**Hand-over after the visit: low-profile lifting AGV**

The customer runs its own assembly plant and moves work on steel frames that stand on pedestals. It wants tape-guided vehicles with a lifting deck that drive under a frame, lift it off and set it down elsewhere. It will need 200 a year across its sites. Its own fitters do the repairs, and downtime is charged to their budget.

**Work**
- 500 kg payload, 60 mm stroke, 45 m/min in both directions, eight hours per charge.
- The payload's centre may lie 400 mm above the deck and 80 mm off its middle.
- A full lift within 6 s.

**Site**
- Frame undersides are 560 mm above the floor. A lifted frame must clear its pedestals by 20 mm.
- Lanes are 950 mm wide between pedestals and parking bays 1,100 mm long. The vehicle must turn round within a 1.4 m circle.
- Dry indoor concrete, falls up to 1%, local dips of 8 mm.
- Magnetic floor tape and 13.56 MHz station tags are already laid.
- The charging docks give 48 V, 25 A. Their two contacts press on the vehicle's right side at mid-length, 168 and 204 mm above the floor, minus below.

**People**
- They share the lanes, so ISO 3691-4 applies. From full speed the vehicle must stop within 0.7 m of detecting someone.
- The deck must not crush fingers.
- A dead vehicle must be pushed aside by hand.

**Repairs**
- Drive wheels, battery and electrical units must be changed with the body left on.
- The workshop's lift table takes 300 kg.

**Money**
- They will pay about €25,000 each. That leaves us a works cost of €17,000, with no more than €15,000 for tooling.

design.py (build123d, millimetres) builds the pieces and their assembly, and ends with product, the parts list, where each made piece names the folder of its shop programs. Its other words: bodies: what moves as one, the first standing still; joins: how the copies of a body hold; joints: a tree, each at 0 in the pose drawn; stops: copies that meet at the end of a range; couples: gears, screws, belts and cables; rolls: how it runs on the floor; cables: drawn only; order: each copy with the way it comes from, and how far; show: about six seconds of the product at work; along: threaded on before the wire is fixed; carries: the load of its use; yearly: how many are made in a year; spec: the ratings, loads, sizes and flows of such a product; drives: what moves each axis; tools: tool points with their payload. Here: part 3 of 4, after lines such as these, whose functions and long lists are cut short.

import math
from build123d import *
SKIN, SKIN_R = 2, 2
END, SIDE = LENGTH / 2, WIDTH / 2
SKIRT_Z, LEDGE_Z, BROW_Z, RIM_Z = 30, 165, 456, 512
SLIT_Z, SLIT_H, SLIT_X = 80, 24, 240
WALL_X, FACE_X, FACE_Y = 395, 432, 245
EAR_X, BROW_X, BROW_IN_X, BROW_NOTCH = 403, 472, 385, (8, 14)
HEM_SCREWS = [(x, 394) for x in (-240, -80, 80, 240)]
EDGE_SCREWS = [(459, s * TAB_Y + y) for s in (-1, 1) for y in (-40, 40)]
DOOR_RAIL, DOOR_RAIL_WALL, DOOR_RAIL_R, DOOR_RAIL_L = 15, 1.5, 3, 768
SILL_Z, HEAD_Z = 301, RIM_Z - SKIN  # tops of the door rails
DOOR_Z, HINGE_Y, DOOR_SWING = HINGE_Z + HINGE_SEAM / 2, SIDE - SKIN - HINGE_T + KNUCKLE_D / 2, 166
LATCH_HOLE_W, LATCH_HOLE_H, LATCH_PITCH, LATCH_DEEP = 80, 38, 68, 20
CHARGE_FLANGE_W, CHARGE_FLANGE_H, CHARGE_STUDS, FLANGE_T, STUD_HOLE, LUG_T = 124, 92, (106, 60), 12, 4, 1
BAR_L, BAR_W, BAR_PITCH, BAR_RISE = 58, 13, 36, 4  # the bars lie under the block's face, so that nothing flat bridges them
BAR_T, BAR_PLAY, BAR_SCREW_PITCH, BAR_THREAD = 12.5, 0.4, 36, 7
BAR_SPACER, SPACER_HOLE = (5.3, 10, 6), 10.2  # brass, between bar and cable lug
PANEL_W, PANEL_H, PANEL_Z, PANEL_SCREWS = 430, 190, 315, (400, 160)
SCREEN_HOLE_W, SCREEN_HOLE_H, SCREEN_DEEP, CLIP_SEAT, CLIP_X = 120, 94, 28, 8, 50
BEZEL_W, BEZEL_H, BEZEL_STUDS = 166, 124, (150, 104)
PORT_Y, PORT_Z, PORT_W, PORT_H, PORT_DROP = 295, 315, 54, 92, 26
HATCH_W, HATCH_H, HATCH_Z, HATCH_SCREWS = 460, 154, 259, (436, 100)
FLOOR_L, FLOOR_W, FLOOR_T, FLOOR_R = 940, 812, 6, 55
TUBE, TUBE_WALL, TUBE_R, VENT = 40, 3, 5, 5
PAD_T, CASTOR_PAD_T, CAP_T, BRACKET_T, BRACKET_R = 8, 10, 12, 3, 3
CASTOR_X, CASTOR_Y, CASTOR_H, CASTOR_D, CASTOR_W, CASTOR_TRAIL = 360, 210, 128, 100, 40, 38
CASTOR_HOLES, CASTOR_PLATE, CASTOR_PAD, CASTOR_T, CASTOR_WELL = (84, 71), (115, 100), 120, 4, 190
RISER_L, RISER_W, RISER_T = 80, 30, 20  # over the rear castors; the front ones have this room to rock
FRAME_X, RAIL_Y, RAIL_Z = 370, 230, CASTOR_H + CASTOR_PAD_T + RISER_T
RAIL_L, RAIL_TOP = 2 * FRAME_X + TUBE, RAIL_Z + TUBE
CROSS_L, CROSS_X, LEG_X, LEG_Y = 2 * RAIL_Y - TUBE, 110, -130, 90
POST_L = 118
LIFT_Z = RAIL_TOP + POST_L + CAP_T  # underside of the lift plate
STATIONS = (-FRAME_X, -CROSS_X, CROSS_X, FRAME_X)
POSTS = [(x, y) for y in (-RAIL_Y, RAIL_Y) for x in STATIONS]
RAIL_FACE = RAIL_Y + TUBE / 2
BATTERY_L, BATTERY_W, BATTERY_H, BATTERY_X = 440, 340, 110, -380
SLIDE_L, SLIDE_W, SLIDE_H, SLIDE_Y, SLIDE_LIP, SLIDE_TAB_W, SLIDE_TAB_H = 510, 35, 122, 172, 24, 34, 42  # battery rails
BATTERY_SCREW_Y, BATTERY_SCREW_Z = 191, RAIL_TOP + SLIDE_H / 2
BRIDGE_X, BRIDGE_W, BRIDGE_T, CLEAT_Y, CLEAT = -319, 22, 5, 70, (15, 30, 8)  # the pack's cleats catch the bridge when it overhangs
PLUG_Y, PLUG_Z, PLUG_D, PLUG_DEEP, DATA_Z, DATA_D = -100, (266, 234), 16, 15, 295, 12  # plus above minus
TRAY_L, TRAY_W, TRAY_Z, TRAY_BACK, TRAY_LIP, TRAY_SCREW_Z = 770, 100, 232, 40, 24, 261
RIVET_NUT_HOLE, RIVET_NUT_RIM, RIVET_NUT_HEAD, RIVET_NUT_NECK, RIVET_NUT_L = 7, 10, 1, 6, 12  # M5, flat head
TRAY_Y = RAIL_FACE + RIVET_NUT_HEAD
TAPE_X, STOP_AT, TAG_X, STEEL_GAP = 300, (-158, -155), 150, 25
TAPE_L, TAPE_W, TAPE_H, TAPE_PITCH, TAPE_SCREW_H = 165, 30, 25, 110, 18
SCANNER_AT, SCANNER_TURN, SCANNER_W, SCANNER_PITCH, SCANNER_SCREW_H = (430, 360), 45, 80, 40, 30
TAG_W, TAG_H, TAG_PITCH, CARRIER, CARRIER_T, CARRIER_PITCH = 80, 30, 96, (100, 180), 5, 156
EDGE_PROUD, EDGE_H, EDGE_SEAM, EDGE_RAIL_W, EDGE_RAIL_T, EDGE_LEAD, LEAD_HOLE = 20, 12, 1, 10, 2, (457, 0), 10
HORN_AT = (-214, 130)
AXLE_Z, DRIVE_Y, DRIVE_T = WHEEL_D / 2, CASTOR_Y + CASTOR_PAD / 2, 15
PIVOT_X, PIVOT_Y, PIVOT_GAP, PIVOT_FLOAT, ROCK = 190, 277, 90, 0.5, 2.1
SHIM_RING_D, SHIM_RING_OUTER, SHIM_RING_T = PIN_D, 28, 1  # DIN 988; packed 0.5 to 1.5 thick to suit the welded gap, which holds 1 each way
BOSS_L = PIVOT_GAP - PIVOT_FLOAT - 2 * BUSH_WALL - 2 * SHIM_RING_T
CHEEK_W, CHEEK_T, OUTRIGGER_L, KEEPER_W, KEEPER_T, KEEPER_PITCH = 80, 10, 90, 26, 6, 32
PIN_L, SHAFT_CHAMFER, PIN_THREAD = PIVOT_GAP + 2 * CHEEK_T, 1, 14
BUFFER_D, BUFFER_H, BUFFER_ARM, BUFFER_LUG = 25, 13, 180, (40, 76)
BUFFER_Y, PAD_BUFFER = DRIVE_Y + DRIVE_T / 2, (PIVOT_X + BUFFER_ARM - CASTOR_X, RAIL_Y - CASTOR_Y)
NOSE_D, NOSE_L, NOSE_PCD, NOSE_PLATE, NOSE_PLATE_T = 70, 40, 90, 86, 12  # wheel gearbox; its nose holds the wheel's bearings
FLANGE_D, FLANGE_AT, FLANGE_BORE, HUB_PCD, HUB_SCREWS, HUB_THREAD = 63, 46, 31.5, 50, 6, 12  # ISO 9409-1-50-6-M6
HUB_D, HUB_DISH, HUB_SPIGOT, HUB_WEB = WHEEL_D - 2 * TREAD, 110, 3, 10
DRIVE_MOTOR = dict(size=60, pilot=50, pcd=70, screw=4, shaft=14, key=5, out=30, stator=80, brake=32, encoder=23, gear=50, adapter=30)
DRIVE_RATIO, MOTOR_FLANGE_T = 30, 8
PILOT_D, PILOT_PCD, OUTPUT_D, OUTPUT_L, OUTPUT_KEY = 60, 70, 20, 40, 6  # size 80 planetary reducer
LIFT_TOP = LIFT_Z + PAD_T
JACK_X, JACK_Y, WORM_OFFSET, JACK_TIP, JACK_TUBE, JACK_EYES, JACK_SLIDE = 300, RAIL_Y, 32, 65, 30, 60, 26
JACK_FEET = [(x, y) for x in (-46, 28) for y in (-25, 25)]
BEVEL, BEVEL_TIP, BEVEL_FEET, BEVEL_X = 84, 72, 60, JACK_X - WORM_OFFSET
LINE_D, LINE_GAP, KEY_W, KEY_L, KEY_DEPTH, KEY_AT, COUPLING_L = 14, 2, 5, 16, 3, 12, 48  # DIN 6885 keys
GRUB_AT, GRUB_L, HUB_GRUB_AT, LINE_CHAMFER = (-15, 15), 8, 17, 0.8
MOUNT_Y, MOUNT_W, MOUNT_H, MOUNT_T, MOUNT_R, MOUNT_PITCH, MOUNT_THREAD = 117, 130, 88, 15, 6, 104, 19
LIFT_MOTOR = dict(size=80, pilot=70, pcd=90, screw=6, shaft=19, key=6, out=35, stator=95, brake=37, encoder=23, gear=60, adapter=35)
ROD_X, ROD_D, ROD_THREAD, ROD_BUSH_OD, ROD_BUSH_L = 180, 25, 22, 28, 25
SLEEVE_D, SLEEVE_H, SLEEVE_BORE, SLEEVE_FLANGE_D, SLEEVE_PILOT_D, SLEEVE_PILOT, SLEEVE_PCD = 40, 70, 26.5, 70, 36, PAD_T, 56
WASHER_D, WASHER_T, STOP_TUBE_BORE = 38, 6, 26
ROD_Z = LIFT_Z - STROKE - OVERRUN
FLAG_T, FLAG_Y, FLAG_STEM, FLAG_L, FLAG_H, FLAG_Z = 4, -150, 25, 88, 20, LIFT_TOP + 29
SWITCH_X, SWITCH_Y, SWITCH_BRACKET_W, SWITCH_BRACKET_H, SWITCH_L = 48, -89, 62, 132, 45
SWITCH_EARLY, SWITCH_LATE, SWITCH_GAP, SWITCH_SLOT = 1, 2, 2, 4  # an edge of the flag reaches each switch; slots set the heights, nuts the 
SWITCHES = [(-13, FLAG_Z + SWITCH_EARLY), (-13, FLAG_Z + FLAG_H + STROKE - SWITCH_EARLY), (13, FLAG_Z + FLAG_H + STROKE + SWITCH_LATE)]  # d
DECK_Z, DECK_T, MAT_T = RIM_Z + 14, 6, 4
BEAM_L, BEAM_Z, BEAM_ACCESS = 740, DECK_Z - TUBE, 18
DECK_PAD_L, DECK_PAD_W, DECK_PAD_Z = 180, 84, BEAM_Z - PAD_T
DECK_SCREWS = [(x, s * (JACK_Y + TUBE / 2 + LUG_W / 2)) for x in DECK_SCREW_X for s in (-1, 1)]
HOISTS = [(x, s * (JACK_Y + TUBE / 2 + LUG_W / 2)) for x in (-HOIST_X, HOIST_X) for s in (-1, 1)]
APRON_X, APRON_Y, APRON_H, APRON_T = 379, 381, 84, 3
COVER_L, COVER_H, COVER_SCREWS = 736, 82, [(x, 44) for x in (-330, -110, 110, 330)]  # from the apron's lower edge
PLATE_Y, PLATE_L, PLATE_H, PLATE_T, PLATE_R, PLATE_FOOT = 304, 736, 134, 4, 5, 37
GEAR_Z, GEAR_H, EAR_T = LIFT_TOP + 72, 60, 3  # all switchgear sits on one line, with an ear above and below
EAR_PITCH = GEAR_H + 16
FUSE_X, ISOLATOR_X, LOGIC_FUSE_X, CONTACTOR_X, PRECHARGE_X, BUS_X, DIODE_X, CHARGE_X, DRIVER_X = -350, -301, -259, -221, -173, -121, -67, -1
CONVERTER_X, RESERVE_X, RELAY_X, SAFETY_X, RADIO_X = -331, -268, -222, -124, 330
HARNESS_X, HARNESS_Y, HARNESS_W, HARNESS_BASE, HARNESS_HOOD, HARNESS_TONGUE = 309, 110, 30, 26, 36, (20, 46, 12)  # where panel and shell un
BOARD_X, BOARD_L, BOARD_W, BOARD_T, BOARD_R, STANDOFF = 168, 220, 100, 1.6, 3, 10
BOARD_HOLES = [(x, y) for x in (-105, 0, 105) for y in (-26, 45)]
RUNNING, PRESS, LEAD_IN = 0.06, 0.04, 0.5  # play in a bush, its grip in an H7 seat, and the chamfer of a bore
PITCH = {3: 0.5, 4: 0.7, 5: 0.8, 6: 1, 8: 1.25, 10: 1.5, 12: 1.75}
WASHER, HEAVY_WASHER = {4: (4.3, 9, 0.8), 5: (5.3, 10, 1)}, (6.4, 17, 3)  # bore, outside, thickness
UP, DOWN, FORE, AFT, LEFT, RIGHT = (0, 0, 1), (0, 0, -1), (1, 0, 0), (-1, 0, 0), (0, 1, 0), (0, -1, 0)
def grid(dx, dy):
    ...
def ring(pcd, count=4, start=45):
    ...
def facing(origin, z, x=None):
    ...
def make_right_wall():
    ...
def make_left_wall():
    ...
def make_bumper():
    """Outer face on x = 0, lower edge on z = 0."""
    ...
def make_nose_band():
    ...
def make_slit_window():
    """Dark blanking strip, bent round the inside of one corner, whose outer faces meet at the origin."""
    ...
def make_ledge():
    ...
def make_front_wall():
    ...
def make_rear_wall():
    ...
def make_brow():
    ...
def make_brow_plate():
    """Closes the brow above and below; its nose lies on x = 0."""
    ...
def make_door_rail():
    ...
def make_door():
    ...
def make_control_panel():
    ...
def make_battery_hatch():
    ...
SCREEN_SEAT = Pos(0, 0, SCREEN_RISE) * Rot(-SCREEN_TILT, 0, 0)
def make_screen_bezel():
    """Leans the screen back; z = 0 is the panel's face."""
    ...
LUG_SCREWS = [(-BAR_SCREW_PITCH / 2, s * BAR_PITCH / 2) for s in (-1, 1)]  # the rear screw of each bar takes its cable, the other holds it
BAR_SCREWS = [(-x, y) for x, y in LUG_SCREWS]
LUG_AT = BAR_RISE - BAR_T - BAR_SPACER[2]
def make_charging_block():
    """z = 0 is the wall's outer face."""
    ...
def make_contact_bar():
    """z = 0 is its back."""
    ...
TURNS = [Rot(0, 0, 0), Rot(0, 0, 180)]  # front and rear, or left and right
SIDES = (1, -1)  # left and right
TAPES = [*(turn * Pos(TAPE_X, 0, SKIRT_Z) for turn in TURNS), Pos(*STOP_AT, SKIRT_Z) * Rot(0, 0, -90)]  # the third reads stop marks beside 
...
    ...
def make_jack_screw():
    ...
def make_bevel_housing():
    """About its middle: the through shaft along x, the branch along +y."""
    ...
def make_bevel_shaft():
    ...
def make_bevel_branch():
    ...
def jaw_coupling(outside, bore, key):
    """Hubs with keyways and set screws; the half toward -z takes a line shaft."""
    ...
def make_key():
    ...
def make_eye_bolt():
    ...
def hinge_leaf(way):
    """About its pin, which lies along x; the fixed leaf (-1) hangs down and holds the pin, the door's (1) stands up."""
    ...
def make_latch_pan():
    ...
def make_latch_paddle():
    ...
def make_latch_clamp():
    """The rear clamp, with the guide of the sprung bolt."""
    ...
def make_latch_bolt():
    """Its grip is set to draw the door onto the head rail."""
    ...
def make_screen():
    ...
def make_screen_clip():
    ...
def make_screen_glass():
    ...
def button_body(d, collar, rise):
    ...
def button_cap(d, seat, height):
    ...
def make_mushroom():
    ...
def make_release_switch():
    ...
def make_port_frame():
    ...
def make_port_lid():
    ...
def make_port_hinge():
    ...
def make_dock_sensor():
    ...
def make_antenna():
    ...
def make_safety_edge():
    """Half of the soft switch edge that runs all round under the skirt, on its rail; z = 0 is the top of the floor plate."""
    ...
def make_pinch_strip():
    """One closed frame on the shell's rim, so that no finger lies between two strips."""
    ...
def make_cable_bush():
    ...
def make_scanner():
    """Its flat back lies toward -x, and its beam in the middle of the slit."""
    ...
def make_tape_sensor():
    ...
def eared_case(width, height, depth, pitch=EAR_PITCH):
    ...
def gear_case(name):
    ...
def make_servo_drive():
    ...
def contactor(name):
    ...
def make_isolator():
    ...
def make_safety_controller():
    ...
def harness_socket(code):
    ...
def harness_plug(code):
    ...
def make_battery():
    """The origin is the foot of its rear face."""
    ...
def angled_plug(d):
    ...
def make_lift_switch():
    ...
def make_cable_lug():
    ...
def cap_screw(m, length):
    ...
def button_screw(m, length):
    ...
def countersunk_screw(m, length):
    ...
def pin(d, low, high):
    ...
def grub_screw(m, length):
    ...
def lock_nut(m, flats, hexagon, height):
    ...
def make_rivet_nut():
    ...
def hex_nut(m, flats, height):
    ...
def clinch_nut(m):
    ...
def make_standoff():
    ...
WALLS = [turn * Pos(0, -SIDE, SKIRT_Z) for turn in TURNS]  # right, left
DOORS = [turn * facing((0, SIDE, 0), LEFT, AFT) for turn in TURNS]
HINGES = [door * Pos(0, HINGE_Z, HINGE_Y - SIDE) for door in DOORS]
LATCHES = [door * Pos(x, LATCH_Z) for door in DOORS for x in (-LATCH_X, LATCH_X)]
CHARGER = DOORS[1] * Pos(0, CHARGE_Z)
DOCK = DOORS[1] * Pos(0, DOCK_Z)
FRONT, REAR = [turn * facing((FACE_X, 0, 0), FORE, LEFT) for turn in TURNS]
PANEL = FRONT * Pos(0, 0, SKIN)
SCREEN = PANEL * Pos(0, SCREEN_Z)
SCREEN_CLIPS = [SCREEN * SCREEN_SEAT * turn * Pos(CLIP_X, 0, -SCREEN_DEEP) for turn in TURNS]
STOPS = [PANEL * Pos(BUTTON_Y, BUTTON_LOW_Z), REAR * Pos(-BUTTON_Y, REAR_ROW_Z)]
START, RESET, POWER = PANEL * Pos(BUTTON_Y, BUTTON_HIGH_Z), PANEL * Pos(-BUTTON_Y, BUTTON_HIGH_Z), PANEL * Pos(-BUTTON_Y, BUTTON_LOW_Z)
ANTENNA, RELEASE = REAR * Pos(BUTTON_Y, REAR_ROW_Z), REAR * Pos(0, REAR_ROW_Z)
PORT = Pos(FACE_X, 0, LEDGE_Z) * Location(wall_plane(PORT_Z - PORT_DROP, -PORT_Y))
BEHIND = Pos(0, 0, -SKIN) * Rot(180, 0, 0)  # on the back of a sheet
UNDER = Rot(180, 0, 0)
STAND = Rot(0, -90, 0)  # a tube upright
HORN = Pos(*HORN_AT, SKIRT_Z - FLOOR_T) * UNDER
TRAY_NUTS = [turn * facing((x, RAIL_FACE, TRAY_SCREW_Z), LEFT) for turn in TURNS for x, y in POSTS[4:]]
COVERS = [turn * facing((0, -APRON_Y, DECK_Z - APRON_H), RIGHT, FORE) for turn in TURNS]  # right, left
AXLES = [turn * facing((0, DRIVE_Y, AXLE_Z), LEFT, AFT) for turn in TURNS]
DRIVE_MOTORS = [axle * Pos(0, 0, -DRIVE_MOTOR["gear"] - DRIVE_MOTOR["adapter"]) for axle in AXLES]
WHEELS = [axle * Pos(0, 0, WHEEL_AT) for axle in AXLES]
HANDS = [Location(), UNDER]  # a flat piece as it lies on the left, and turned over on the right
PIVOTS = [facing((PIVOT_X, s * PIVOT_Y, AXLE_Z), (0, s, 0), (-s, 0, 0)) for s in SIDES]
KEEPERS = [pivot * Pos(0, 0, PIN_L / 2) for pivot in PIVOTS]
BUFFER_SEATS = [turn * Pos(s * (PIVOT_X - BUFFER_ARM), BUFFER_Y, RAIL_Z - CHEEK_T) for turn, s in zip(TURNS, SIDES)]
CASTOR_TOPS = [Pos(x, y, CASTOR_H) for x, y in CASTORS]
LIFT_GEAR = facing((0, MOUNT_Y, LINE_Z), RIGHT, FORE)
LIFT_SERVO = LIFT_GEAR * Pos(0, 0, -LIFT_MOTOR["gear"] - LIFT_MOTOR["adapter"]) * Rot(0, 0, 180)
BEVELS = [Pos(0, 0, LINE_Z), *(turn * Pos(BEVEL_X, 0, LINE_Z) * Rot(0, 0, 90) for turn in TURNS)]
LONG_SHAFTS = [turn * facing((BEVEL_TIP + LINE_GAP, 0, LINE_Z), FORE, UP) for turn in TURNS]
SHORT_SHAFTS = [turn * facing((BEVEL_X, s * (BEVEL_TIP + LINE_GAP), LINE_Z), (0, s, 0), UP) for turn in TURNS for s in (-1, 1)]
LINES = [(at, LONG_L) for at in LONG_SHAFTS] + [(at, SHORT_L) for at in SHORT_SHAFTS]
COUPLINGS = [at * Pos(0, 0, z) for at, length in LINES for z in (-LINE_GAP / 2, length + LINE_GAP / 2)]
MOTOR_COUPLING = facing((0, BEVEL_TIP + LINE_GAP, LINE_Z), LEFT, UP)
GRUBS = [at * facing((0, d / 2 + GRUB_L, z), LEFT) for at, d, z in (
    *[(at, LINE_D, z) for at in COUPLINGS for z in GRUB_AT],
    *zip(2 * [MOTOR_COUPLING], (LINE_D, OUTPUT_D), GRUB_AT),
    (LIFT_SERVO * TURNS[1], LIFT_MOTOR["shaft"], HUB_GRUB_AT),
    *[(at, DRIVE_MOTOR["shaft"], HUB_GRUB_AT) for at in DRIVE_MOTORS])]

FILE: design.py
SWITCH_PLACES = [facing((TUBE / 2 + FLAG_T + SWITCH_GAP, SWITCH_Y + y, z), FORE) for y, z in SWITCHES]
TAG = Pos(TAG_X, 0, SKIRT_Z + CARRIER_T)
TAG_EARS = [(0, s * TAG_PITCH / 2) for s in SIDES]
HARNESS_SEATS = [Pos(x, y, LIFT_TOP) for x, y in HARNESSES]


def on_power_plate(x):
    return facing((x, -PLATE_Y, GEAR_Z), RIGHT, FORE)


def on_control_plate(x):
    return facing((x, PLATE_Y, GEAR_Z), LEFT, AFT)


BOARD = on_control_plate(BOARD_X) * Pos(0, 0, STANDOFF)
GEAR = [*map(on_power_plate, POWER_X), *map(on_control_plate, CONTROL_X)]


def placed(piece, places):
    return [place * piece for place in places]


def pattern(places, points, z=0, turn=Location()):
    """Each of the points, at height z, in each of the places."""
    return [place * Pos(x, y, z) * turn for place in places for x, y in points]


def moved(places, shift):
    return [place * shift for place in places]


HERE = [Location()]
STUDS = pattern([CHARGER], grid(*CHARGE_STUDS)) + pattern([SCREEN], grid(*BEZEL_STUDS))
SHELL_SEATS = [seat for screws in (HEM_SCREWS, EDGE_SCREWS) for seat in pattern(TURNS, screws, SKIRT_Z - FLOOR_T - EDGE_RAIL_T, UNDER)]

if __name__ == "__main__":
    assembly = Compound(children=[
        Pos(0, 0, SKIRT_Z) * make_floor_plate(),  # Floor plate-1
        *placed(make_leg(), pattern(HERE, LEGS, (SKIRT_Z + RAIL_Z) / 2, STAND)),  # Leg
        *placed(make_rail(), pattern(TURNS, [(0, RAIL_Y)], RAIL_Z + TUBE / 2)),  # Rail
        *placed(make_cross_tube(), pattern(HERE, [(x, 0) for x in STATIONS], RAIL_Z + TUBE / 2, Rot(0, 0, 90))),  # Cross tube
        *placed(make_outrigger(), pattern(HERE, [(PIVOT_X, s * (RAIL_FACE + OUTRIGGER_L / 2)) for s in SIDES], RAIL_Z + TUBE / 2, Rot(0, 0, 90))),  # Outrigger
        *placed(make_pivot_cheek(), [pivot * Pos(0, 0, s * (PIVOT_GAP + CHEEK_T) / 2) for pivot in PIVOTS for s in (-1, 1)]),  # Pivot cheek
        *placed(make_buffer_lug(), BUFFER_SEATS),  # Buffer lug
        *placed(make_castor_riser(), pattern(HERE, [((RISER_L - RAIL_L) / 2, s * RAIL_Y) for s in SIDES], RAIL_Z - RISER_T / 2)),  # Castor riser
        *placed(make_castor_pad(), [top * Pos(0, 0, CASTOR_PAD_T / 2) * hand for top, hand in zip(CASTOR_TOPS, 2 * HANDS[::-1])]),  # Castor pad
        *placed(make_post(), [facing((x, y, RAIL_TOP + POST_L / 2), (0, y, 0), UP) for x, y in POSTS]),  # Post
        *placed(make_post_cap(), pattern(HERE, POSTS, RAIL_TOP + POST_L)),  # Post cap
        *placed(make_battery_rail(), [Pos(BATTERY_X + SLIDE_L / 2, 0, RAIL_TOP) * turn * Pos(0, SLIDE_Y) for turn in TURNS]),  # Battery rail
        Pos(BATTERY_X + 3 * BRACKET_T, 0, RAIL_TOP) * make_sill_runner(),  # Sill runner-1
        Pos(BRIDGE_X, 0, RAIL_TOP + SLIDE_H) * make_battery_bridge(),  # Battery bridge-1
        *placed(clinch_nut(6), [facing((BATTERY_X + BRACKET_T, s * BATTERY_SCREW_Y, BATTERY_SCREW_Z), FORE) for s in (1, -1)]),  # Battery nut
        *placed(make_rivet_nut(), TRAY_NUTS),  # Tray nut
        *placed(make_cable_tray(), pattern(TURNS, [(0, TRAY_Y)], TRAY_Z)),  # Cable tray
        *placed(button_screw(5, 16), moved(TRAY_NUTS, Pos(0, 0, RIVET_NUT_HEAD + SKIN))),  # Tray screw

        *placed(make_castor_plate(), CASTOR_TOPS),  # Castor plate
        *placed(make_castor_fork(), CASTOR_TOPS),  # Castor fork
        *placed(make_castor_wheel(), moved(CASTOR_TOPS, facing(CASTOR_AXLE, LEFT))),  # Castor wheel
        *placed(cap_screw(8, 12), pattern(CASTOR_TOPS, grid(*CASTOR_HOLES), -CASTOR_T, UNDER)),  # Castor screw

        *placed(make_drive_plate(), [facing((0, s * BUFFER_Y, AXLE_Z), RIGHT, FORE) for s in SIDES]),  # Drive plate
        *placed(make_pivot_boss(), PIVOTS),  # Pivot boss
        *placed(make_pivot_bush(), [pivot * hand * Pos(0, 0, BOSS_L / 2) for pivot in PIVOTS for hand in HANDS]),  # Pivot bush
        *placed(make_pivot_shim(), [pivot * hand * Pos(0, 0, PIVOT_GAP / 2 - SHIM_RING_T) for pivot in PIVOTS for hand in HANDS]),  # Pivot shim
        *placed(make_pivot_pin(), moved(PIVOTS, Pos(0, 0, -PIN_L / 2))),  # Pivot pin
        *placed(make_pin_keeper(), KEEPERS),  # Pin keeper
        *placed(cap_screw(8, 16), pattern(KEEPERS, [(0, 0), (0, KEEPER_PITCH)], KEEPER_T)),  # Keeper screw
        *placed(make_buffer(), BUFFER_SEATS + pattern(HERE, [(PIVOT_X + BUFFER_ARM, s * RAIL_Y) for s in SIDES], CASTOR_H + CASTOR_PAD_T, UNDER)),  # Buffer
        *placed(make_drive_reducer(), AXLES),  # Drive reducer
        *placed(make_drive_output(), AXLES),  # Drive reducer output
        *placed(reducer_input(DRIVE_MOTOR), AXLES),  # Drive reducer input
        *placed(motor_stator(DRIVE_MOTOR), DRIVE_MOTORS),  # Drive motor
        *placed(motor_rotor(DRIVE_MOTOR), DRIVE_MOTORS),  # Drive rotor
        *placed(motor_tail(DRIVE_MOTOR, "brake"), DRIVE_MOTORS),  # Drive brake
        *placed(motor_tail(DRIVE_MOTOR, "encoder"), DRIVE_MOTORS),  # Drive encoder
        *placed(cap_screw(4, 16), pattern(DRIVE_MOTORS, ring(DRIVE_MOTOR["pcd"]), -MOTOR_FLANGE_T, UNDER)),  # Drive motor screw
        *placed(cap_screw(6, 25), pattern(AXLES, ring(NOSE_PCD), DRIVE_T)),  # Drive reducer screw
        *placed(make_wheel_hub(), WHEELS),  # Wheel hub
        *placed(make_tread(), WHEELS),  # Tread
        *placed(cap_screw(6, 20), pattern(WHEELS, ring(HUB_PCD, HUB_SCREWS, 0), HUB_SEAT + HUB_WEB)),  # Wheel screw

        Pos(0, 0, LIFT_Z) * make_lift_plate(),  # Lift plate-1
        *placed(cap_screw(12, 20), pattern(HERE, grid(2 * FRAME_X, 2 * RAIL_Y), LIFT_TOP)),  # Post screw
        *placed(make_eye_bolt(), pattern(HERE, grid(2 * CROSS_X, 2 * RAIL_Y), LIFT_TOP)),  # Eye bolt
        *placed(make_jack_housing(), JACKS),  # Jack housing
        *placed(make_jack_worm(), moved(JACKS, facing((-WORM_OFFSET, 0, BEVEL / 2), LEFT, UP))),  # Jack worm
        *placed(make_jack_wheel(), JACKS),  # Jack wheel
        *placed(make_jack_screw(), JACKS),  # Jack spindle
        *placed(make_bevel_housing(), BEVELS[:2]),  # Bevel box
        *placed(make_bevel_shaft(), moved(BEVELS[:2], facing((0, 0, 0), FORE, UP))),  # Bevel shaft
        *placed(make_bevel_branch(), moved(BEVELS[:2], facing((0, 0, 0), LEFT, UP))),  # Bevel branch
        BEVELS[2] * make_bevel_housing(),  # Rear bevel box-1
        BEVELS[2] * facing((0, 0, 0), AFT, UP) * make_bevel_shaft(),  # Rear bevel shaft-1
        BEVELS[2] * facing((0, 0, 0), LEFT, UP) * make_bevel_branch(),  # Rear bevel branch-1
        *placed(cap_screw(8, 20), pattern(HERE, LIFT_BOLTS, LIFT_Z, UNDER)),  # Gearbox screw
        *placed(make_long_shaft(), LONG_SHAFTS),  # Long shaft
        *placed(make_short_shaft(), SHORT_SHAFTS),  # Short shaft
        *placed(make_key(), [at * Location(key_plane(z)) for at, length in LINES for z in (KEY_AT, length - KEY_AT)]),  # Key
        *placed(jaw_coupling(35, LINE_D, KEY_W), COUPLINGS),  # Coupling
        MOTOR_COUPLING * jaw_coupling(44, OUTPUT_D, OUTPUT_KEY),  # Motor coupling-1
        *placed(grub_screw(5, GRUB_L), GRUBS),  # Set screw
        LIFT_GEAR * make_motor_mount(),  # Motor mount-1
        *placed(cap_screw(8, 25), pattern(HERE, MOUNT_BOLTS, LIFT_Z, UNDER)),  # Mount screw
        LIFT_GEAR * make_lift_reducer(),  # Lift reducer-1
        LIFT_GEAR * Rot(0, 0, 90) * make_reducer_output(),  # Lift reducer output-1
        LIFT_GEAR * reducer_input(LIFT_MOTOR),  # Lift reducer input-1
        *placed(cap_screw(6, 25), pattern([LIFT_GEAR], ring(PILOT_PCD), MOUNT_T)),  # Lift reducer screw
        LIFT_SERVO * motor_stator(LIFT_MOTOR),  # Lift motor-1
        LIFT_SERVO * TURNS[1] * motor_rotor(LIFT_MOTOR),  # Lift rotor-1
        LIFT_SERVO * motor_tail(LIFT_MOTOR, "brake"),  # Lift brake-1
        LIFT_SERVO * motor_tail(LIFT_MOTOR, "encoder"),  # Lift encoder-1
        *placed(cap_screw(6, 20), pattern([LIFT_SERVO], ring(LIFT_MOTOR["pcd"]), -MOTOR_FLANGE_T, UNDER)),  # Lift motor screw
        *placed(make_guide_sleeve(), pattern(HERE, RODS, LIFT_TOP)),  # Guide sleeve
        *placed(sleeve(ROD_D + RUNNING, ROD_BUSH_OD + PRESS, ROD_BUSH_L), pattern(HERE, RODS, LIFT_TOP + BUSH_SEAT)),  # Guide bush
        *placed(cap_screw(6, 16), pattern(HERE, SLEEVE_TAPS, LIFT_TOP + PAD_T)),  # Sleeve screw
        *placed(make_guide_rod(), pattern(HERE, RODS, ROD_Z)),  # Guide rod
        *placed(make_stop_washer(), pattern(HERE, RODS, ROD_Z)),  # Stop washer
        *placed(cap_screw(10, 25), pattern(HERE, RODS, ROD_Z - WASHER_T, UNDER) + pattern(HERE, RODS, BEAM_Z)),  # Rod screw
        *placed(make_stop_tube(), pattern(HERE, RODS, LIFT_TOP + SLEEVE_H)),  # Stop tube
        Pos(SWITCH_X, SWITCH_Y, LIFT_TOP) * make_switch_bracket(),  # Switch bracket-1
        *placed(cap_screw(5, 10), pattern(HERE, SWITCH_TAPS, LIFT_TOP + BRACKET_T)),  # Switch bracket screw
        *placed(make_lift_switch(), SWITCH_PLACES),  # Lift switch
        *placed(hex_nut(12, 17, 4), [facing((x, SWITCH_Y + y, z), way) for x, way in ((SWITCH_X, FORE), (SWITCH_X - BRACKET_T, AFT)) for y, z in SWITCHES]),  # Lift switch nut

        *placed(make_deck_beam(), pattern(TURNS, [(0, JACK_Y)], BEAM_Z + TUBE / 2)),  # Deck beam
        *placed(make_cross_tube(), pattern(HERE, [(s * (BEAM_L - TUBE) / 2, 0) for s in (-1, 0, 1)], BEAM_Z + TUBE / 2, Rot(0, 0, 90))),  # Cross tube
        *placed(make_deck_pad(), moved(JACKS, Pos(0, 0, DECK_PAD_Z - LIFT_TOP))),  # Deck pad
        *placed(make_deck_lug(), pattern(HERE, DECK_SCREWS, DECK_Z)),  # Deck lug
        *placed(make_lifting_lug(), pattern(HERE, HOISTS, DECK_Z)),  # Lifting lug
        facing((TUBE / 2, FLAG_Y, FLAG_Z), FORE, LEFT) * make_switch_flag(),  # Switch flag-1
        *placed(cap_screw(8, 20), pattern(JACKS, [(0, -JACK_EYES / 2), (0, JACK_EYES / 2)], BEAM_Z - LIFT_TOP)),  # Jack head screw
        Pos(0, 0, DECK_Z) * make_deck_plate(),  # Deck plate-1
        *placed(make_apron(), moved(TURNS, Pos(0, 0, DECK_Z))),  # Apron
        *placed(clinch_nut(5), pattern(COVERS, COVER_SCREWS, -APRON_T, UNDER)),  # Cover nut
        *placed(make_apron_cover(), COVERS),  # Apron cover
        *placed(button_screw(5, 8), pattern(COVERS, COVER_SCREWS, SKIN)),  # Cover screw
        *placed(countersunk_screw(6, 12), pattern(HERE, DECK_SCREWS, DECK_Z + DECK_T)),  # Deck screw
        Pos(0, 0, DECK_Z + DECK_T) * make_mat(),  # Mat-1
        *placed(make_mat_plug(), pattern(HERE, DECK_SCREWS, DECK_Z + DECK_T)),  # Mat plug

        *placed(make_lifting_plug(), pattern(HERE, HOISTS, DECK_Z + DECK_T)),  # Lifting plug
        *placed(make_corner_pad(), [turn * Pos(0, 0, DECK_Z + DECK_T + MAT_T / 2) * hand * Pos(EAR_X, -SIDE) for turn in TURNS for hand in HANDS]),  # Corner pad

        WALLS[0] * make_right_wall(),  # Right wall-1
        WALLS[1] * make_left_wall(),  # Left wall-1
        *placed(make_bumper(), moved(TURNS, Pos(END, 0, SKIRT_Z))),  # Bumper
        *placed(make_nose_band(), moved(TURNS, facing((END, 0, SLIT_Z + SLIT_H), FORE, LEFT))),  # Nose band
        *placed(make_slit_window(), moved(TURNS, Pos(END, -SIDE, SLIT_Z + SLIT_H / 2))),  # Slit window
        *placed(make_ledge(), moved(TURNS, Pos(WALL_X, 0, LEDGE_Z))),  # Ledge
        Pos(FACE_X, 0, LEDGE_Z) * make_front_wall(),  # Front wall-1
        TURNS[1] * Pos(FACE_X, 0, LEDGE_Z) * make_rear_wall(),  # Rear wall-1
        *placed(make_brow(), moved(TURNS, Pos(BROW_X, 0, BROW_Z))),  # Brow
        *placed(make_brow_plate(), [turn * Pos(BROW_X - SKIN, 0, z) for z in (BROW_Z, HEAD_Z - SKIN) for turn in TURNS]),  # Brow plate
        *placed(make_door_rail(), [turn * Pos(0, SIDE - SKIN - DOOR_RAIL / 2, z - DOOR_RAIL / 2) for turn in TURNS for z in (SILL_Z, HEAD_Z)]),  # Door rail
        *placed(clinch_nut(6), pattern(TURNS, HEM_SCREWS, SKIRT_Z + SKIN) + pattern(TURNS, EDGE_SCREWS, SKIRT_Z + SKIN)),  # Shell nut
        *placed(sleeve(*HEAVY_WASHER), SHELL_SEATS),  # Shell washer
        *placed(button_screw(6, 20), moved(SHELL_SEATS[:8], Pos(0, 0, HEAVY_WASHER[2]))),  # Shell screw
        *placed(button_screw(6, 20), moved(SHELL_SEATS[8:], Pos(0, 0, HEAVY_WASHER[2]))),  # Bumper screw
        *placed(make_safety_edge(), moved(TURNS, Pos(0, 0, SKIRT_Z))),  # Safety edge
        *placed(button_screw(5, 8), pattern(HERE, CORNER_TAPS, SKIRT_Z - FLOOR_T - EDGE_RAIL_T, UNDER)),  # Edge screw
        *placed(make_cable_bush(), [Pos(s * EDGE_LEAD[0], EDGE_LEAD[1], SKIRT_Z) for s in (1, -1)]),  # Cable bush
        Pos(0, 0, HEAD_Z) * make_pinch_strip(),  # Pinch strip-1
        *placed(make_door(), moved(DOORS, Pos(0, DOOR_Z))),  # Door
        *placed(hinge_leaf(-1), HINGES),  # Wall hinge leaf
        *placed(hinge_leaf(1), HINGES),  # Door hinge leaf
        *placed(make_latch_pan(), LATCHES),  # Latch pan
        *placed(make_latch_paddle(), LATCHES),  # Latch paddle
        *placed(make_latch_clamp(), LATCHES),  # Latch clamp
        *placed(make_latch_bolt(), LATCHES),  # Latch bolt
        *placed(button_screw(4, 8), pattern(LATCHES, [(-LATCH_PITCH / 2, 0), (LATCH_PITCH / 2, 0)], -LATCH_DEEP, UNDER)),  # Latch screw
        CHARGER * make_charging_block(),  # Charging block-1
        *placed(make_contact_bar(), pattern([CHARGER], [(0, -BAR_PITCH / 2), (0, BAR_PITCH / 2)], BAR_RISE - BAR_T, UNDER)),  # Contact bar
        *placed(sleeve(*BAR_SPACER), pattern([CHARGER], LUG_SCREWS, BAR_RISE - BAR_T, UNDER)),  # Bar spacer
        *placed(make_cable_lug(), pattern([CHARGER], LUG_SCREWS, LUG_AT, Rot(0, 0, 90) * Rot(0, 180, 0))),  # Cable lug
        *placed(sleeve(*WASHER[5], lead=0.1), pattern([CHARGER], BAR_SCREWS, -FLANGE_T, BEHIND)),  # Bar washer
        *placed(cap_screw(5, 12), pattern([CHARGER], LUG_SCREWS, LUG_AT - LUG_T, UNDER) + pattern([CHARGER], BAR_SCREWS, -FLANGE_T - WASHER[5][2], BEHIND)),  # Bar screw
        *placed(pin(4, 0, 20), moved(STUDS, UNDER)),  # Stud
        *placed(sleeve(*WASHER[4], lead=0.1), moved(STUDS, Pos(0, 0, -FLANGE_T) * BEHIND)),  # Stud washer
        *placed(lock_nut(4, 7, 3.2, 5), moved(STUDS, Pos(0, 0, -FLANGE_T - WASHER[4][2]) * BEHIND)),  # Stud nut
        DOCK * make_dock_sensor(),  # Dock sensor-1
        DOCK * BEHIND * hex_nut(12, 17, 4),  # Dock sensor nut-1
        PANEL * Pos(0, PANEL_Z) * make_control_panel(),  # Control panel-1
        REAR * Pos(0, HATCH_Z, SKIN) * make_battery_hatch(),  # Battery hatch-1
        *placed(clinch_nut(5), pattern([FRONT * Pos(0, PANEL_Z)], grid(*PANEL_SCREWS), 0, BEHIND) + pattern([REAR * Pos(0, HATCH_Z)], grid(*HATCH_SCREWS), 0, BEHIND)),  # Panel nut
        *placed(button_screw(5, 8), pattern([FRONT * Pos(0, PANEL_Z)], grid(*PANEL_SCREWS), SKIN) + pattern([REAR * Pos(0, HATCH_Z)], grid(*HATCH_SCREWS), SKIN)),  # Panel screw
        SCREEN * make_screen_bezel(),  # Screen bezel-1
        SCREEN * SCREEN_SEAT * make_screen(),  # Screen-1
        SCREEN * SCREEN_SEAT * make_screen_glass(),  # Screen glass-1
        *placed(make_screen_clip(), SCREEN_CLIPS),  # Screen clip
        *placed(cap_screw(4, 10), moved(SCREEN_CLIPS, Pos(0, 0, -EAR_T) * UNDER)),  # Clip screw
        *placed(button_body(22, 29, 11), STOPS),  # Stop button
        *placed(make_mushroom(), STOPS),  # Stop mushroom
        START * button_body(22, 29, 8),  # Start button-1
        START * button_cap(24, 8, 6),  # Start lens-1
        RESET * button_body(22, 29, 8),  # Reset button-1
        RESET * button_cap(24, 8, 6),  # Reset lens-1
        POWER * button_body(16, 18, 2),  # Power button-1
        POWER * button_cap(13, 2, 2),  # Power cap-1
        POWER * BEHIND * hex_nut(16, 19, 4),  # Power button nut-1
        ANTENNA * make_antenna(),  # Antenna-1
        RELEASE * make_release_switch(),  # Release switch-1
        PORT * make_port_frame(),  # Service port-1
        PORT * make_port_lid(),  # Service port lid-1
        *placed(make_port_hinge(), pattern([PORT], [(s * (PORT_W / 2 - 9), PORT_DROP - PORT_H / 2 + 7) for s in (-1, 1)], 5)),  # Service port hinge
        *placed(hex_nut(22, 27, 6), moved([*STOPS, START, RESET, ANTENNA, PORT, RELEASE], BEHIND) + [Pos(*HORN_AT, SKIRT_Z)]),  # Ring nut
        HORN * button_body(22, 29, 4),  # Horn-1

        *placed(make_tape_bracket(), SENSOR_BRACKETS[:3]),  # Tape bracket
        *placed(make_tape_sensor(), TAPES),  # Tape sensor
        *placed(make_scanner_bracket(), SENSOR_BRACKETS[3:]),  # Scanner bracket
        *placed(make_scanner(), SCANNERS),  # Scanner
        *placed(cap_screw(4, 10), [at * facing((-BRACKET_T, y, z), AFT) for at, holes in zip(SENSOR_BRACKETS, 3 * [TAPE_HOLES] + 2 * [SCANNER_HOLES]) for y, z in holes]),  # Sensor screw
        *placed(cap_screw(5, 8), pattern(HERE, BRACKET_TAPS, SKIRT_Z + BRACKET_T)),  # Floor screw
        Pos(TAG_X, 0, SKIRT_Z) * make_tag_carrier(),  # Tag carrier-1
        TAG * eared_case(TAG_W, TAG_W, TAG_H, TAG_PITCH),  # Tag reader-1
        *placed(cap_screw(5, 16), pattern([TAG], TAG_EARS, EAR_T)),  # Tag screw
        *placed(sleeve(*WASHER[5], lead=0.1), pattern([TAG], TAG_EARS, -CARRIER_T, UNDER) + pattern(HERE, CARRIER_TAPS, SKIRT_Z + CARRIER_T)),  # Carrier washer
        *placed(lock_nut(5, 8, 4.7, 6.2), pattern([TAG], TAG_EARS, -CARRIER_T - WASHER[5][2], UNDER)),  # Tag nut
        *placed(cap_screw(5, 12), pattern(HERE, CARRIER_TAPS, SKIRT_Z + CARRIER_T + WASHER[5][2])),  # Carrier screw
        Pos(BATTERY_X, 0, RAIL_TOP + BRACKET_T) * make_battery(),  # Battery-1
        *placed(angled_plug(PLUG_D), [facing((BATTERY_X, PLUG_Y, z), AFT, UP) for z in PLUG_Z]),  # Battery plug
        facing((BATTERY_X, PLUG_Y, DATA_Z), AFT, UP) * angled_plug(DATA_D),  # Battery data plug-1
        *placed(cap_screw(6, 12), [facing((BATTERY_X - EAR_T, s * BATTERY_SCREW_Y, BATTERY_SCREW_Z), AFT) for s in (1, -1)]),  # Battery screw
        Pos(0, -PLATE_Y, LIFT_TOP) * make_power_plate(),  # Power plate-1
        TURNS[1] * Pos(0, -PLATE_Y, LIFT_TOP) * make_control_plate(),  # Control plate-1
        *placed(cap_screw(6, 12), pattern(HERE, PLATE_TAPS, LIFT_TOP + PLATE_T)),  # Plate screw
        on_power_plate(FUSE_X) * gear_case("Main fuse"),  # Main fuse-1
        on_power_plate(ISOLATOR_X) * make_isolator(),  # Isolator-1
        on_power_plate(LOGIC_FUSE_X) * gear_case("Logic fuse"),  # Logic fuse-1
        on_power_plate(CONTACTOR_X) * contactor("Contactor"),  # Contactor-1
        on_power_plate(PRECHARGE_X) * gear_case("Precharge unit"),  # Precharge unit-1
        on_power_plate(BUS_X) * gear_case("Distribution block"),  # Distribution block-1
        on_power_plate(DIODE_X) * gear_case("Charge diode"),  # Charge diode-1
        on_power_plate(CHARGE_X) * contactor("Charge contactor"),  # Charge contactor-1
        *placed(make_servo_drive(), map(on_power_plate, DRIVER_X)),  # Servo drive
        on_control_plate(CONVERTER_X) * gear_case("Converter"),  # Converter-1
        on_control_plate(RESERVE_X) * gear_case("Release battery"),  # Release battery-1
        on_control_plate(RELAY_X) * gear_case("Brake relay"),  # Brake relay-1
        on_control_plate(SAFETY_X) * make_safety_controller(),  # Safety controller-1
        on_control_plate(RADIO_X) * gear_case("Radio"),  # Radio-1
        *placed(cap_screw(4, 8), pattern(GEAR, [(0, -EAR_PITCH / 2), (0, EAR_PITCH / 2)], EAR_T)),  # Gear screw
        *placed(make_standoff(), pattern([BOARD], BOARD_HOLES, -STANDOFF)),  # Standoff
        BOARD * make_controller_board(),  # Controller board-1
        *placed(cap_screw(3, 6), pattern([BOARD], BOARD_HOLES, BOARD_T)),  # Board screw
        HARNESS_SEATS[0] * harness_socket(0),  # Panel socket-1
        HARNESS_SEATS[1] * harness_socket(1),  # Shell socket-1
        HARNESS_SEATS[2] * harness_socket(2),  # Charge socket-1
        HARNESS_SEATS[0] * Pos(0, 0, HARNESS_BASE) * harness_plug(0),  # Panel plug-1
        HARNESS_SEATS[1] * Pos(0, 0, HARNESS_BASE) * harness_plug(1),  # Shell plug-1
        HARNESS_SEATS[2] * Pos(0, 0, HARNESS_BASE) * harness_plug(2),  # Charge plug-1
        *placed(cap_screw(4, 10), pattern(HERE, HARNESS_TAPS, LIFT_TOP + EAR_T)),  # Socket screw
    ])


def made(folder, material, finish, **more):
    return {"folder": folder, "material": material, "finish": finish, **more}


def bought(name, material, finish, grams, *threads):
    return {"bought": name, "material": material, "finish": finish, "grams": grams, **({"threads": list(threads)} if threads else {})}


def thread(male, d, start, end, pitch=None):
    return {"male": male, "d": d, "pitch": pitch or PITCH[d], "from": list(start), "to": list(end)}


def taps(m, points, top, bottom):
    return [thread(False, m, (x, y, top), (x, y, bottom)) for x, y in points]


def barrel(d, pitch, length):
    return thread(True, d, (0, 0, -0.5), (0, 0, -length), pitch)


def reducer_threads(m, pcd):
    rear = -m["gear"] - m["adapter"]
    return taps(6, ring(pcd), 0, -12) + taps(m["screw"], ring(m["pcd"]), rear, rear + 14)


def grub(bore, outside, z):
    return thread(False, 5, (0, bore / 2, z), (0, outside / 2, z))


def hub_grub(m):
    return grub(m["shaft"], 38, HUB_GRUB_AT - m["gear"] - m["adapter"])


def n(piece, *numbers):
    return [f"{piece}-{k}" for k in numbers]


def first(piece, count, start=1):
    return n(piece, *range(start, start + count))


def nth(piece, k, count=1):
    """The copies that belong to the k-th unit, counting from 0."""
    return first(piece, count, k * count + 1)


def unit(k, *names):
    return [f"{name}-{k + 1}" for name in names]


WHITE, BLACK, DECK_GREY = "#e6e6df paint", "#1c1c1c paint", "#2c2d2c paint"
S235, DC01, GALVANISED, ALUMINIUM, SHEET_ALUMINIUM = "mild steel S235", "steel DC01", "galvanised steel DX51D", "aluminium 6061-T6", "aluminium 5052-H32"
WHEEL_SERVO = "servo motor 60 mm, 48 V 400 W, 1.27 N m, 3000 rpm, with spring friction brake slipping at 0.85-1.15 N m, 250 J a stop, and SIL 2 sin/cos encoder with two outputs"
LIFT_SERVO_NAME = "servo motor 80 mm, 48 V 750 W, 2.39 N m, 3000 rpm, with spring brake and SIL 2 sin/cos encoder with two outputs"
WHEEL_REDUCER = "planetary wheel gearbox size 80, 30:1, 110 N m, 4 kN radial, output flange ISO 9409-1-50-6-M6"
DRIVE_WHEEL = "drive wheel 160 x 50, 450 kg, cast polyurethane 93 Shore A bonded to its hub, for an ISO 9409-1-50-6-M6 flange"
LIFT_REDUCER = "planetary reducer size 80, 3:1, 50 N m"
JACK = "worm gearbox screw jack 10 kN, 5:1, rising lead screw Tr20 x 4"
BEVEL_BOX, REAR_BEVEL_BOX = (f"spiral bevel gearbox 84 mm, 1:1, 30 N m, T type, gear on the {hand} of the branch" for hand in ("left", "right"))
CASTOR = "heavy-duty swivel castor, top plate 100 x 115, 100 x 40 polyurethane, 300 kg"
HINGE = "continuous torque hinge 40 x 1.2, 720 long, steel, 3 N m, undrilled"
LATCH = "key-locking flush paddle latch 92 x 50 with rear clamp and sprung bolt, adjustable grip"
HMI = "touch panel 4.3 inch, 24 V 4 W, RS-485"
STOP = "sealed emergency stop switch, barrel type 22 mm, 40 mm mushroom, 2 NC, 24 V 3 A"
START_NAME, RESET_NAME = "push button 22 mm, momentary, 1 NO, lit 24 V, green", "push button 22 mm, momentary, 1 NO, lit 24 V, orange"
POWER_NAME = "push button 16 mm, latching, 1 NO, 24 V"
PORT_NAME = "panel service socket RJ45, 22 mm, with hinged lid"

pieces = {
    "Floor plate": made("floor_plate", S235, BLACK),
    "Leg": made("leg", S235, BLACK),
    "Rail": made("rail", S235, BLACK),
    "Cross tube": made("cross_tube", S235, BLACK),
    "Castor pad": made("castor_pad", S235, BLACK),
    "Castor riser": made("castor_riser", S235, BLACK),
    "Outrigger": made("outrigger", S235, BLACK),
    "Pivot cheek": made("pivot_cheek", S235, BLACK),
    "Buffer lug": made("buffer_lug", S235, BLACK),
    "Post": made("post", S235, BLACK),
    "Post cap": made("post_cap", S235, BLACK),
    "Battery rail": made("battery_rail", S235, BLACK),
    "Sill runner": made("sill_runner", S235, BLACK),
    "Battery bridge": made("battery_bridge", S235, BLACK),
    "Cable tray": made("cable_tray", GALVANISED, "zinc steel"),
    "Drive plate": made("drive_plate", S235, BLACK),
    "Pivot boss": made("pivot_boss", S235, BLACK),
    "Pivot pin": made("pivot_pin", "hardened shaft steel", "ground steel"),
    "Pin keeper": made("pin_keeper", S235, "zinc steel"),
    "Lift plate": made("lift_plate", S235, "grey paint"),
    "Long shaft": made("long_shaft", "steel C45", "blackened steel"),
    "Short shaft": made("short_shaft", "steel C45", "blackened steel"),
    "Motor mount": made("motor_mount", ALUMINIUM, "aluminium"),
    "Guide sleeve": made("guide_sleeve", ALUMINIUM, "aluminium"),
    "Guide rod": made("guide_rod", "hardened shaft steel", "ground steel"),
    "Stop washer": made("stop_washer", S235, "zinc steel"),
    "Stop tube": made("stop_tube", "acetal (POM)", "black plastic"),
    "Switch bracket": made("switch_bracket", SHEET_ALUMINIUM, "aluminium"),
    "Deck beam": made("deck_beam", S235, BLACK),
    "Deck pad": made("deck_pad", S235, BLACK),
    "Deck lug": made("deck_lug", S235, BLACK),
    "Lifting lug": made("lifting_lug", S235, BLACK),
    "Switch flag": made("switch_flag", S235, BLACK),
    "Deck plate": made("deck_plate", S235, DECK_GREY),
    "Apron": made("apron", DC01, DECK_GREY),
    "Apron cover": made("apron_cover", DC01, DECK_GREY),
    "Mat": made("mat", "rubber NBR", "#3c3c39 rubber"),
    "Mat plug": made("mat_plug", "rubber NBR", "#3c3c39 rubber"),
    "Lifting plug": made("lifting_plug", "rubber NBR", "#3c3c39 rubber"),
    "Corner pad": made("corner_pad", "rubber NBR", "#0c0c0c rubber"),
    "Right wall": made("right_wall", DC01, WHITE),
    "Left wall": made("left_wall", DC01, WHITE),
    "Bumper": made("bumper", DC01, WHITE),
    "Nose band": made("nose_band", DC01, WHITE),
    "Slit window": made("slit_window", "acrylic", "#262826 plastic"),
    "Ledge": made("ledge", DC01, WHITE),
    "Front wall": made("front_wall", DC01, WHITE),
    "Rear wall": made("rear_wall", DC01, WHITE),
    "Brow": made("brow", DC01, WHITE),
    "Brow plate": made("brow_plate", DC01, WHITE),
    "Door rail": made("door_rail", S235, WHITE),
    "Door": made("door", DC01, WHITE),
    "Control panel": made("control_panel", DC01, WHITE),
    "Battery hatch": made("battery_hatch", DC01, WHITE),
    "Screen bezel": made("screen_bezel", "PA12", "#e6e6df plastic"),
    "Charging block": made("charging_block", "acetal (POM)", "black plastic"),
    "Contact bar": made("contact_bar", "copper", "nickel"),
    "Tape bracket": made("tape_bracket", SHEET_ALUMINIUM, "aluminium"),
    "Scanner bracket": made("scanner_bracket", SHEET_ALUMINIUM, "aluminium"),
    "Tag carrier": made("tag_carrier", "acetal (POM)", "black plastic"),
    "Power plate": made("power_plate", S235, "zinc steel"),
    "Control plate": made("control_plate", S235, "zinc steel"),
    "Controller board": made("controller_board", "FR4", "green"),

    "Castor plate": bought(CASTOR, "steel", "zinc steel", 600),
    "Castor fork": bought(CASTOR, "steel", "zinc steel", 550),
    "Castor wheel": bought(CASTOR, "polyurethane on cast iron", "#a8602f rubber", 850),
    "Drive reducer": bought(WHEEL_REDUCER, "steel", "aluminium", 2400, *reducer_threads(DRIVE_MOTOR, NOSE_PCD)),
    "Drive reducer output": bought(WHEEL_REDUCER, "steel", "steel", 1100, *taps(6, ring(HUB_PCD, HUB_SCREWS, 0), FLANGE_AT, FLANGE_AT - HUB_THREAD)),
    "Drive reducer input": bought(WHEEL_REDUCER, "steel", "steel", 220, hub_grub(DRIVE_MOTOR)),
    "Drive motor": bought(WHEEL_SERVO, "aluminium", "black paint", 1000),
    "Drive rotor": bought(WHEEL_SERVO, "steel", "steel", 350),
    "Drive brake": bought(WHEEL_SERVO, "steel", "dark grey paint", 380),
    "Drive encoder": bought(WHEEL_SERVO, "PA6-GF30", "red plastic", 70),
    "Wheel hub": bought(DRIVE_WHEEL, "aluminium", "aluminium", 1200),
    "Tread": bought(DRIVE_WHEEL, "polyurethane", "#a8602f rubber", 230),
    "Pivot bush": bought("flanged composite bush 20 x 23 x 21.5, flange 30", "steel with bronze and PTFE lining", "bronze", 20),
    "Pivot shim": bought("shim ring 20 x 28 x 1, steel, DIN 988", "steel strip, cold rolled", "steel", 2.368),
    "Buffer": bought("rubber buffer 25 x 13, 70 Shore A, with M6 stud", "rubber", "black rubber", 16, thread(True, 6, (0, 0, 0), (0, 0, 8))),
    "Eye bolt": bought("eye bolt DIN580 M12, 340 kg", "steel", "zinc steel", 170, thread(True, 12, (0, 0, 0), (0, 0, -20.5))),
    "Jack housing": bought(JACK, "aluminium", "#35608f paint", 1500, *taps(8, JACK_FEET, 0, 15)),
    "Jack worm": bought(JACK, "steel", "steel", 220),
    "Jack wheel": bought(JACK, "bronze", "bronze", 290),
    "Jack spindle": bought(JACK, "steel", "steel", 750, *taps(8, [(0, -JACK_EYES / 2), (0, JACK_EYES / 2)], DECK_PAD_Z - LIFT_TOP, DECK_PAD_Z - LIFT_TOP - 12)),
    **{name: bought(box, "aluminium", "#35608f paint", 1400, *taps(8, grid(BEVEL_FEET, BEVEL_FEET), -BEVEL / 2, 15 - BEVEL / 2))
       for name, box in (("Bevel box", BEVEL_BOX), ("Rear bevel box", REAR_BEVEL_BOX))},
    "Bevel shaft": bought(BEVEL_BOX, "steel", "steel", 270),
    "Bevel branch": bought(BEVEL_BOX, "steel", "steel", 160),
    "Rear bevel shaft": bought(REAR_BEVEL_BOX, "steel", "steel", 270),  # the other hand, so that all four jacks rise together
    "Rear bevel branch": bought(REAR_BEVEL_BOX, "steel", "steel", 160),
    "Key": bought("parallel key DIN6885 A 5 x 5 x 16, steel C45", "steel C45", "steel", 3),
    "Coupling": bought("jaw coupling 35 x 48, keyed hubs 14 and 14, 17 N m", "aluminium", "aluminium", 100, *[grub(LINE_D, 35, z) for z in GRUB_AT]),
    "Motor coupling": bought("jaw coupling 44 x 48, keyed hubs 14 and 20, 35 N m", "aluminium", "aluminium", 160, *[grub(d, 44, z) for d, z in zip((LINE_D, OUTPUT_D), GRUB_AT)]),
    "Lift reducer": bought(LIFT_REDUCER, "steel", "aluminium", 1500, *reducer_threads(LIFT_MOTOR, PILOT_PCD)),
    "Lift reducer output": bought(LIFT_REDUCER, "steel", "steel", 480),
    "Lift reducer input": bought(LIFT_REDUCER, "steel", "steel", 220, hub_grub(LIFT_MOTOR)),
    "Lift motor": bought(LIFT_SERVO_NAME, "aluminium", "black paint", 1800),
    "Lift rotor": bought(LIFT_SERVO_NAME, "steel", "steel", 750),
    "Lift brake": bought(LIFT_SERVO_NAME, "steel", "dark grey paint", 700),
    "Lift encoder": bought(LIFT_SERVO_NAME, "PA6-GF30", "red plastic", 100),
    "Guide bush": bought("wrapped composite bush 25 x 28 x 25", "steel with bronze and PTFE lining", "bronze", 24),
    "Lift switch": bought("inductive proximity switch M12 x 45, 24 V PNP, NO and NC outputs, 4 mm", "brass", "nickel", 25, thread(True, 12, (0, 0, 0), (0, 0, SWITCH_L), 1)),
    "Lift switch nut": bought("sensor nut M12 x 1", "brass", "nickel", 4, thread(False, 12, (0, 0, 0), (0, 0, 4), 1)),
    "Safety edge": bought("safety edge 12 x 30, 24 V switch strip on an aluminium rail, with two active corners, 1800 long", "rubber", "black rubber", 850),
    "Pinch strip": bought("soft switch edge 14 x 10, closed frame 3230 long with active corners, 24 V, trips at 2 mm, self-adhesive", "TPE", "black rubber", 270),
    "Cable bush": bought("push-in cable bush for a 10 mm hole, bore 6", "PA6", "black plastic", 0.4),
    "Horn": bought("panel buzzer 22 mm, 24 V 30 mA, 90 dB", "PA6", "black plastic", 25, barrel(22, 1.5, 14)),
    "Tray nut": bought("blind rivet nut M5, flat head, sheet 0.5-3, steel", "steel", "zinc steel", 2, thread(False, 5, (0, 0, -RIVET_NUT_NECK), (0, 0, -RIVET_NUT_L))),
    "Bar spacer": bought("brass spacer 10 x 5.3 x 6, tinned", "brass", "tin", 3),
    "Latch pan": bought(LATCH, "zinc", "#8d918c paint", 110, *taps(4, [(-LATCH_PITCH / 2, 0), (LATCH_PITCH / 2, 0)], 3 - LATCH_DEEP, 10 - LATCH_DEEP)),
    "Latch paddle": bought(LATCH, "zinc", "#6c706b paint", 25),
    "Latch clamp": bought(LATCH, "steel", "zinc steel", 75),
    "Latch bolt": bought(LATCH, "steel", "zinc steel", 22),
    "Wall hinge leaf": bought(HINGE, "steel", WHITE, 225),
    "Door hinge leaf": bought(HINGE, "steel", WHITE, 180),
    "Shell washer": bought("heavy washer DIN7349 M6, 17 x 3", "steel", "zinc steel", 5),
    "Cable lug": bought("tubular cable lug M5, 10 mm2", "copper", "tin", 3),
    "Dock sensor": bought("infrared docking sensor M12, 24 V PNP", "PC", "black plastic", 15, barrel(12, 1, 20)),
    "Dock sensor nut": bought("sensor nut M12 x 1", "brass", "nickel", 4, thread(False, 12, (0, 0, 0), (0, 0, 4), 1)),
    "Screen": bought(HMI, "PC-ABS", "#222423 plastic", 230, *taps(4, [(-CLIP_X, 0), (CLIP_X, 0)], -SCREEN_DEEP, 9 - SCREEN_DEEP)),
    "Screen clip": bought("fixing clip of a touch panel", "steel", "zinc steel", 12),
    "Screen glass": bought(HMI, "glass", "#6f6d6c plastic", 20),
    "Stop button": bought(STOP, "PA6", "grey plastic", 42, barrel(22, 1.5, 14)),
    "Stop mushroom": bought(STOP, "PA6", "#c0182c plastic", 14),
    "Start button": bought(START_NAME, "PA6", "dark grey plastic", 30, barrel(22, 1.5, 14)),
    "Start lens": bought(START_NAME, "PC", "#20e090 plastic", 3),
    "Reset button": bought(RESET_NAME, "PA6", "grey plastic", 30, barrel(22, 1.5, 14)),
    "Reset lens": bought(RESET_NAME, "PC", "#d98a3c plastic", 3),
    "Power button": bought(POWER_NAME, "stainless steel", "stainless steel", 16, barrel(16, 1, 14)),
    "Power cap": bought(POWER_NAME, "PA6", "black plastic", 1),
    "Power button nut": bought("panel nut M16 x 1", "brass", "nickel", 4, thread(False, 16, (0, 0, 0), (0, 0, 4), 1)),
    "Antenna": bought("puck antenna 2.4 GHz, 22 mm stud", "ASA", "white plastic", 40, barrel(22, 1.5, 16)),
    "Release switch": bought("key switch 22 mm, spring return, 1 NO and 1 NC, 24 V 3 A", "PA6", "dark grey plastic", 55, barrel(22, 1.5, 14)),
    "Service port": bought(PORT_NAME, "PC", "#b4b7b0 plastic", 40, barrel(22, 1.5, 16)),
    "Service port lid": bought(PORT_NAME, "PC", "#e6e6df plastic", 10),
    "Service port hinge": bought(PORT_NAME, "PC", "black plastic", 1),
    "Ring nut": bought("panel nut M22 x 1.5", "PA6", "grey plastic", 4, thread(False, 22, (0, 0, 0), (0, 0, 6), 1.5)),
    "Tape sensor": bought("magnetic guide sensor 165 mm, 24 V 1 W, CAN", "aluminium", "#2a4f8a paint", 250, *[thread(False, 4, (-TAPE_W / 2, y, z), (9 - TAPE_W / 2, y, z)) for y, z in TAPE_HOLES]),
    "Scanner": bought("safety laser scanner, type 3, 270 degrees, 3 m protective and 10 m warning field, 8 switched field sets, 24 V 4 W", "PC", "black plastic", 700, *[thread(False, 4, (-SCANNER_W / 2, y, z), (9 - SCANNER_W / 2, y, z)) for y, z in SCANNER_HOLES]),
    "Tag reader": bought("RFID tag reader 13.56 MHz, 24 V 2 W, CAN", "PBT-GF30", "yellow plastic", 250),
    "Battery": bought("LiFePO4 battery pack 48 V 40 Ah, with BMS protection, thermistors, CAN gauge and three sockets", "steel", "#27539b paint", 22000),
    "Battery plug": bought("keyed single-pole battery plug 120 A, right-angled", "PA6", "orange plastic", 45),
    "Battery data plug": bought("keyed 5-pole CAN plug, 24 V, right-angled", "PA6", "black plastic", 20),
    "Main fuse": bought("fuse 60 A 58 V in a bolt-down holder", "PA6-GF30 V0", "black plastic", 70),
    "Logic fuse": bought("fuse 5 A 58 V in a bolt-down holder", "PA6-GF30 V0", "black plastic", 25),
    "Isolator": bought("battery isolator switch 100 A 60 V", "PA6-GF30 V0", "red plastic", 220),
    "Contactor": bought("DC contactor 100 A with mirror contact, coil 24 V 4 W", "PA6-GF30 V0", "black plastic", 240),
    "Precharge unit": bought("precharge relay with fuse and 33 ohm 50 W resistor, 60 V, coil 24 V 1 W", "aluminium", "aluminium", 130),
    "Charge contactor": bought("DC contactor 100 A, coil 48 V 4 W", "PA6-GF30 V0", "black plastic", 240),
    "Charge diode": bought("ideal diode module 80 V 50 A with 40 A fuse", "aluminium", "black paint", 160),
    "Distribution block": bought("fuse block 100 A 58 V with minus bar, three 30 A fuses", "PA6-GF30 V0", "grey plastic", 150),
    "Servo drive": bought("servo drive 48 V, 20 A, 60 A peak, CANopen, with two-channel STO and 24 V logic input", "aluminium", "dark grey paint", 420),
    "Converter": bought("DC-DC converter 48 V to 24 V 150 W, fused, with remote on/off", "aluminium", "aluminium", 280),
    "Release battery": bought("buffer battery 24 V 0.8 Ah NiMH with charger and fuse", "PA6", "grey plastic", 300),
    "Brake relay": bought("two-channel safety relay with forcibly guided contacts, 24 V 6 A, coil 2 W", "PA6", "yellow plastic", 170),
    "Safety controller": bought("programmable two-channel safety controller with speed monitor for three encoders, 24 V 6 W", "PA6", "yellow plastic", 560),
    **{f"{name} {half}": bought(f"keyed modular connector {half}, {rating}", "PC", "grey plastic", grams) for half, grams in (("socket", 70), ("plug", 90))
       for name, rating in (("Panel", "24 x 24 V 5 A"), ("Shell", "12 x 24 V 5 A and one coaxial"), ("Charge", "2 x 60 V 40 A and 3 x 24 V 5 A"))},
    "Radio": bought("serial to Wi-Fi radio module 24 V 2 W", "aluminium", "black paint", 110),
    "Standoff": bought("brass board spacer M3, 10 high, with stud", "brass", "brass", 2, thread(True, 3, (0, 0, 0), (0, 0, -6)), thread(False, 3, (0, 0, STANDOFF), (0, 0, STANDOFF - 6))),
